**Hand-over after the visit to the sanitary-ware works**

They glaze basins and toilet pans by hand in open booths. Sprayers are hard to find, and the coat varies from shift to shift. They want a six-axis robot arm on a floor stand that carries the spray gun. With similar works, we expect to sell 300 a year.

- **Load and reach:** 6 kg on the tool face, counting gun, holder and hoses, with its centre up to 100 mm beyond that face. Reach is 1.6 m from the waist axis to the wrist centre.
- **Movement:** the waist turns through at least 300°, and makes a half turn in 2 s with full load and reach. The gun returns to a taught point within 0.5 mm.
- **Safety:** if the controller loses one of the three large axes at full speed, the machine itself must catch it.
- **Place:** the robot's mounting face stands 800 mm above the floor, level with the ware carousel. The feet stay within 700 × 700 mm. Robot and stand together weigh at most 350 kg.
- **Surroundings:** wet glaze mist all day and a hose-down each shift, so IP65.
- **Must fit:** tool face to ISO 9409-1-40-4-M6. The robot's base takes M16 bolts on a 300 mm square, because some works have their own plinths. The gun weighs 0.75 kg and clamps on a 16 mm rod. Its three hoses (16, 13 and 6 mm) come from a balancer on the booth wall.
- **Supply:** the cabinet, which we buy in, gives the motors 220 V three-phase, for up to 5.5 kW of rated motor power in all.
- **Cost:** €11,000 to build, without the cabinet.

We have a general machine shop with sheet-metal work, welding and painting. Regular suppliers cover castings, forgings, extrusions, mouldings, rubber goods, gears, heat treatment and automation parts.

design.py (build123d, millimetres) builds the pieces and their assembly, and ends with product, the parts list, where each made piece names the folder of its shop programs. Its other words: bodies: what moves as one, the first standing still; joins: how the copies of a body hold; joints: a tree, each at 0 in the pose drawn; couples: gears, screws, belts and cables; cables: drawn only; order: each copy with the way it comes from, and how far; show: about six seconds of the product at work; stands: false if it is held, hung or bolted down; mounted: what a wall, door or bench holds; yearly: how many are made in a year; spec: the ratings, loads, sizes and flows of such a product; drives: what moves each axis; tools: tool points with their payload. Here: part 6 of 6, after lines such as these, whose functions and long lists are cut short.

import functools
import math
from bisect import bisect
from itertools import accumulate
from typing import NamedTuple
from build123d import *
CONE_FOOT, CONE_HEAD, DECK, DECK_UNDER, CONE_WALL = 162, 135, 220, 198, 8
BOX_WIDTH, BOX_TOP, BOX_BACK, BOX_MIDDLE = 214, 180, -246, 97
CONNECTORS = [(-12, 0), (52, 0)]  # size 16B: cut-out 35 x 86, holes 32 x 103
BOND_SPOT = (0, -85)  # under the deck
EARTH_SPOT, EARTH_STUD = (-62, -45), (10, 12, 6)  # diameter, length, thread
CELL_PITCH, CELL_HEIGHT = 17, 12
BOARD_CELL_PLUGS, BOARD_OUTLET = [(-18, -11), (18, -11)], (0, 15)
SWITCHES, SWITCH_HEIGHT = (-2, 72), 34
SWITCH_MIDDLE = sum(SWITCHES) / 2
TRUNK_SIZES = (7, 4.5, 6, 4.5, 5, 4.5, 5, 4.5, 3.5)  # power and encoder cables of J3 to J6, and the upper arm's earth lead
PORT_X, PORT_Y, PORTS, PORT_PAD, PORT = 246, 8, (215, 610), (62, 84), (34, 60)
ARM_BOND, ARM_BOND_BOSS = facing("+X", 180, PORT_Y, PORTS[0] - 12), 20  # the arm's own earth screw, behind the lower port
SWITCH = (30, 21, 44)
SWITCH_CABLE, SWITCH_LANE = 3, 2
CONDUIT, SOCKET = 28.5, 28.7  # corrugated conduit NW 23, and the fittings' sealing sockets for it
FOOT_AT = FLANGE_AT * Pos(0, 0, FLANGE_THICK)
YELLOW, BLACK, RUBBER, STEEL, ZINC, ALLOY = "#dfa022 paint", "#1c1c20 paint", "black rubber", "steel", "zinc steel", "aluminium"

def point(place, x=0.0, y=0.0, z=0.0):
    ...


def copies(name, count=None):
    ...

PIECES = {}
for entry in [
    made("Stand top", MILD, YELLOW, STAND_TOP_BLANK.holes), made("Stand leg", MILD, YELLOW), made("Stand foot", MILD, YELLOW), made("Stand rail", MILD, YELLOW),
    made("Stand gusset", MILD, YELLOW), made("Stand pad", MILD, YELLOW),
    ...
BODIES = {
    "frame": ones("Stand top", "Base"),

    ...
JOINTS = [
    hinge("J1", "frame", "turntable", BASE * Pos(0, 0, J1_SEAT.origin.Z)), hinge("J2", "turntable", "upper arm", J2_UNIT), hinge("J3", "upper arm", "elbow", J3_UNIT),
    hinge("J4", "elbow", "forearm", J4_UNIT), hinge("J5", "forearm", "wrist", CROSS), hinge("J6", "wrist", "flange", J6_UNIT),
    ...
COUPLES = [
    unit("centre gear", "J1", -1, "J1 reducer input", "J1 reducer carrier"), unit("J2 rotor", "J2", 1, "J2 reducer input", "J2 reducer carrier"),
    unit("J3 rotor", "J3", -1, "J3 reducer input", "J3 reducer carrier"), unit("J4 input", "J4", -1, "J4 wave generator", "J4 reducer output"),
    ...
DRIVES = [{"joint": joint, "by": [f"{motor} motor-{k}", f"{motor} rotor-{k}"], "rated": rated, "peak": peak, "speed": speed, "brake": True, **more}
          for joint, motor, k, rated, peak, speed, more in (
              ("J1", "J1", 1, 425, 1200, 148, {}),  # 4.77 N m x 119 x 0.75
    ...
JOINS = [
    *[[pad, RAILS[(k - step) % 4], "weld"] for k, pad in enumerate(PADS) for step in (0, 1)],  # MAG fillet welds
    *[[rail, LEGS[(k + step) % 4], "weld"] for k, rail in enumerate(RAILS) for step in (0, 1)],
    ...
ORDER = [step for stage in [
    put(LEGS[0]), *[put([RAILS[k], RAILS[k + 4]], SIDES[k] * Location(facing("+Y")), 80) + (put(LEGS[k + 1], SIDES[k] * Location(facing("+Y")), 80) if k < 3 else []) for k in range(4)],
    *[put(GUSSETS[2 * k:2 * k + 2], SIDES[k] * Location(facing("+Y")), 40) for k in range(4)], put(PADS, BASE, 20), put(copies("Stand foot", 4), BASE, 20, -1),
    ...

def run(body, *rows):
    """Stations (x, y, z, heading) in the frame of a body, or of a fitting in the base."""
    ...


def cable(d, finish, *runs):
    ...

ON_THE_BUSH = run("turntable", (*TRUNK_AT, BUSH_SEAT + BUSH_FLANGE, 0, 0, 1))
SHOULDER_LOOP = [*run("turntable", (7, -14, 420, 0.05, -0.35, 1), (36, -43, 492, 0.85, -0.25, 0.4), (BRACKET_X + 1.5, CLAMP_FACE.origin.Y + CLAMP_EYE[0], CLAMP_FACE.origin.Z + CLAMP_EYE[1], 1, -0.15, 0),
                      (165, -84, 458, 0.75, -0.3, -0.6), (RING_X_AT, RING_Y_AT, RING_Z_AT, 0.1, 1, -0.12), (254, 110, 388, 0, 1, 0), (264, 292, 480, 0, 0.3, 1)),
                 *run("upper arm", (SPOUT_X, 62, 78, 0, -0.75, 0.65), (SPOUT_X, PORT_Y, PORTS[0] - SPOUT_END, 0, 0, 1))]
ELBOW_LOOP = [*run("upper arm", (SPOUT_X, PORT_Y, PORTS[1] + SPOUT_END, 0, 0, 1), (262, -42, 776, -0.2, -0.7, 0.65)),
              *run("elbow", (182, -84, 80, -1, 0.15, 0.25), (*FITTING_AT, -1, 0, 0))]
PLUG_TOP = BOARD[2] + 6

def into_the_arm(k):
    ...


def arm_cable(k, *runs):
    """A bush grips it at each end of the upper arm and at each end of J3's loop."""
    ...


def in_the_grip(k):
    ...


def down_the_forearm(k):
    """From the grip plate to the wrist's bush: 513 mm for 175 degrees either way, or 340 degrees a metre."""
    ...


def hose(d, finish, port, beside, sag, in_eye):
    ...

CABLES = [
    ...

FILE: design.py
    arm_cable(0, in_the_grip(0), run("elbow", (-21, 11, 91, -0.4, 0.15, -1), (-30, 27, 52, -0.1, 1, -1), (-32, 46, 16, 0, 0, -1))),  # J3 power
    arm_cable(1, in_the_grip(1), run("elbow", (14, 7, 109, 0.5, 0.55, -0.7), (10, 11, 72, -0.55, 0, -1), (-20, 11, 51, -1, 0.1, -0.2), (-62, 30, 46, -1, 0.7, -0.3), (-88, 45, 14.4, 0, 0, -1))),  # J3 encoder
    arm_cable(2, run("elbow", (12, -54, 127.5, -1, 0.3, 0.85))),  # J4 power
    arm_cable(3, run("elbow", (6, -84.5, 129, -0.4, -1, 0.25))),  # J4 encoder
    arm_cable(4, down_the_forearm(4), run("forearm", (-11, 548, -37, 0.2, 1, -0.1), (14.6, 591, -23.5, 0.3, 1, 0.15))),  # J5 power
    arm_cable(5, down_the_forearm(5), run("forearm", (2, 546, -33, 0.5, 1, -0.1), (26, 578, -30, 0.6, 1, 0.2), (39, 599, -23.5, 0.8, 1, 0.2))),  # J5 encoder
    arm_cable(6, down_the_forearm(6), run("forearm", (13, 544, -43, 0.3, 1, -0.55), (21, 576, -53, 0, 1, 0), (0, 599, -47, -1, 0, 0.45), (-18, 577, -33, 0, -1, 0.55), (-14.6, 553, -23.5, 0, -1, 0.15))),  # J6 power
    arm_cable(7, down_the_forearm(7), run("forearm", (22, 544, -42, 0.3, 1, -0.55), (29, 580, -54, 0, 1, -0.1), (0, 607, -52, -1, 0, 0.25), (-27, 578, -38, -0.1, -1, 0.55), (-39, 545, -23.5, -1, -0.8, 0.2))),  # J6 encoder
    cable(TRUNK_SIZES[8], "#a8b030 rubber", into_the_arm(8), run("upper arm", (PORT_X - 14, PORT_Y, PORTS[0] - 12, -1, 0, 0.15), (ARM_BOND.origin.X + 2, PORT_Y, ARM_BOND.origin.Z + 7, -1, 0, 0))),  # earth, to the upper arm
    cable(CONDUIT, "#6b6c68 plastic", ON_THE_BUSH, SHOULDER_LOOP),  # conduit under a grey wrap
    cable(CONDUIT, "#22232b plastic", ELBOW_LOOP),  # conduit
    *[cable(SWITCH_CABLE, RUBBER, run("frame", (u + side * SWITCH[0] / 2, -168, 233, side, 0, 0), (SWITCH_MIDDLE - SWITCH_LANE * side, -170, 209, 0, 0, -1), (SWITCH_MIDDLE - SWITCH_LANE * side, -170, 165, 0, 0, -1),
                           (CONNECTORS[1][0] - 8, BOX_BACK + 12, BOX_MIDDLE + 32 + 2 * side, 0, -1, 0))) for u, side in zip(SWITCHES, (1, -1))],  # zone switches
    *[cable(1.5, finish, run("battery holder", (pole * 27, v, CELL_HEIGHT + 6, 0, 0, 1)), run("battery board", (u - pole * 1.25, plug, PLUG_TOP, 0, 0, -1)))
      for v, (u, plug) in zip((-CELL_PITCH / 2, CELL_PITCH / 2), BOARD_CELL_PLUGS) for pole, finish in ((1, "red rubber"), (-1, RUBBER))],  # cells to board
    cable(4, "grey rubber", run("battery board", (*BOARD_OUTLET, PLUG_TOP, 0, 0, 1)), run("frame", (0, -170, 150, 1, 0, 0), (CONNECTORS[1][0] + 6, BOX_BACK + 12, BOX_MIDDLE + 37, 0, -1, 0))),  # board to encoder cables
    cable(4, "#a8b030 rubber", run("frame", (EARTH_SPOT[0] + 5, BOX_BACK + EARTH_STUD[1], BOX_MIDDLE + EARTH_SPOT[1], 1, 0.6, 0), (-36, -216, 57, 1, 0, 0.2), (CONNECTORS[0][0] - 8, BOX_BACK + 12, BOX_MIDDLE - 34, 0, -1, 0))),  # earth

    cable(4, "#a8b030 rubber", run("frame", (EARTH_SPOT[0], BOX_BACK + EARTH_STUD[1], BOX_MIDDLE + EARTH_SPOT[1] + 5, 0, 0.6, 1), (-46, -170, 70, 0.1, 1, 0), (-34, -100, 150, 0, 0.3, 1),
                                   (BOND_SPOT[0] - 6, BOND_SPOT[1], DECK_UNDER - 6, 1, 0, 0.2))),  # earth, on to the casting
    hose(16, "#2e2d33 rubber", 0, -13, 14, (0, 7.5)), hose(13, "#3a3940 rubber", 1, 1, -1, (0, -7.5)), hose(6, "#7a2a38 rubber", 2, 10, -22, (10, -4)),  # glaze, atomising air, trigger air
]


product = {
    "name": "Six-axis glaze-spraying robot",
    "yearly": 300,
    "pieces": PIECES,
    "bodies": BODIES,
    "joins": JOINS,
    "joints": JOINTS,
    "couples": COUPLES,
    "drives": DRIVES,
    "tools": [{"on": "Tool flange-1", "at": point(FOOT_AT), "payload_kg": 6}],  # with gun, holder and hoses; 12 N m at most about J5
    "cables": CABLES,
    "order": ORDER,
    "stands": False,
    "mounted": copies("Stand foot", 4),  # by four M16 floor anchors
    "show": [
        {"move": {"J1": 35, "J2": -18, "J3": 8, "J4": 40, "J5": 25, "J6": 40}, "seconds": 1.4},
        {"move": {"J1": -40, "J2": -18, "J3": 8, "J4": -30, "J5": 25, "J6": 40}, "seconds": 1.5},
        {"move": {"J1": -35, "J2": -38, "J3": -12, "J4": -20, "J5": 75, "J6": 130}, "seconds": 1},
        {"move": {"J1": 30, "J2": -38, "J3": -12, "J4": 35, "J5": 75, "J6": 130}, "seconds": 1.4},
        {"move": {"J1": 0, "J2": 36, "J3": -20, "J4": 12, "J5": -58, "J6": -90}, "seconds": 1.4},
        {"move": {"J1": 0, "J2": 0, "J3": 0, "J4": 0, "J5": 0, "J6": 0}, "seconds": 1},
    ],
    "spec": {"grams": 261000, "volts": 220, "watts": 4850, "ip": 65,  # mass estimated: robot 145 kg, stand and gun 116 kg
             "mates": [["Tool flange-1", "PCD 40"], ["Base-1", "holes 300"]]},
}
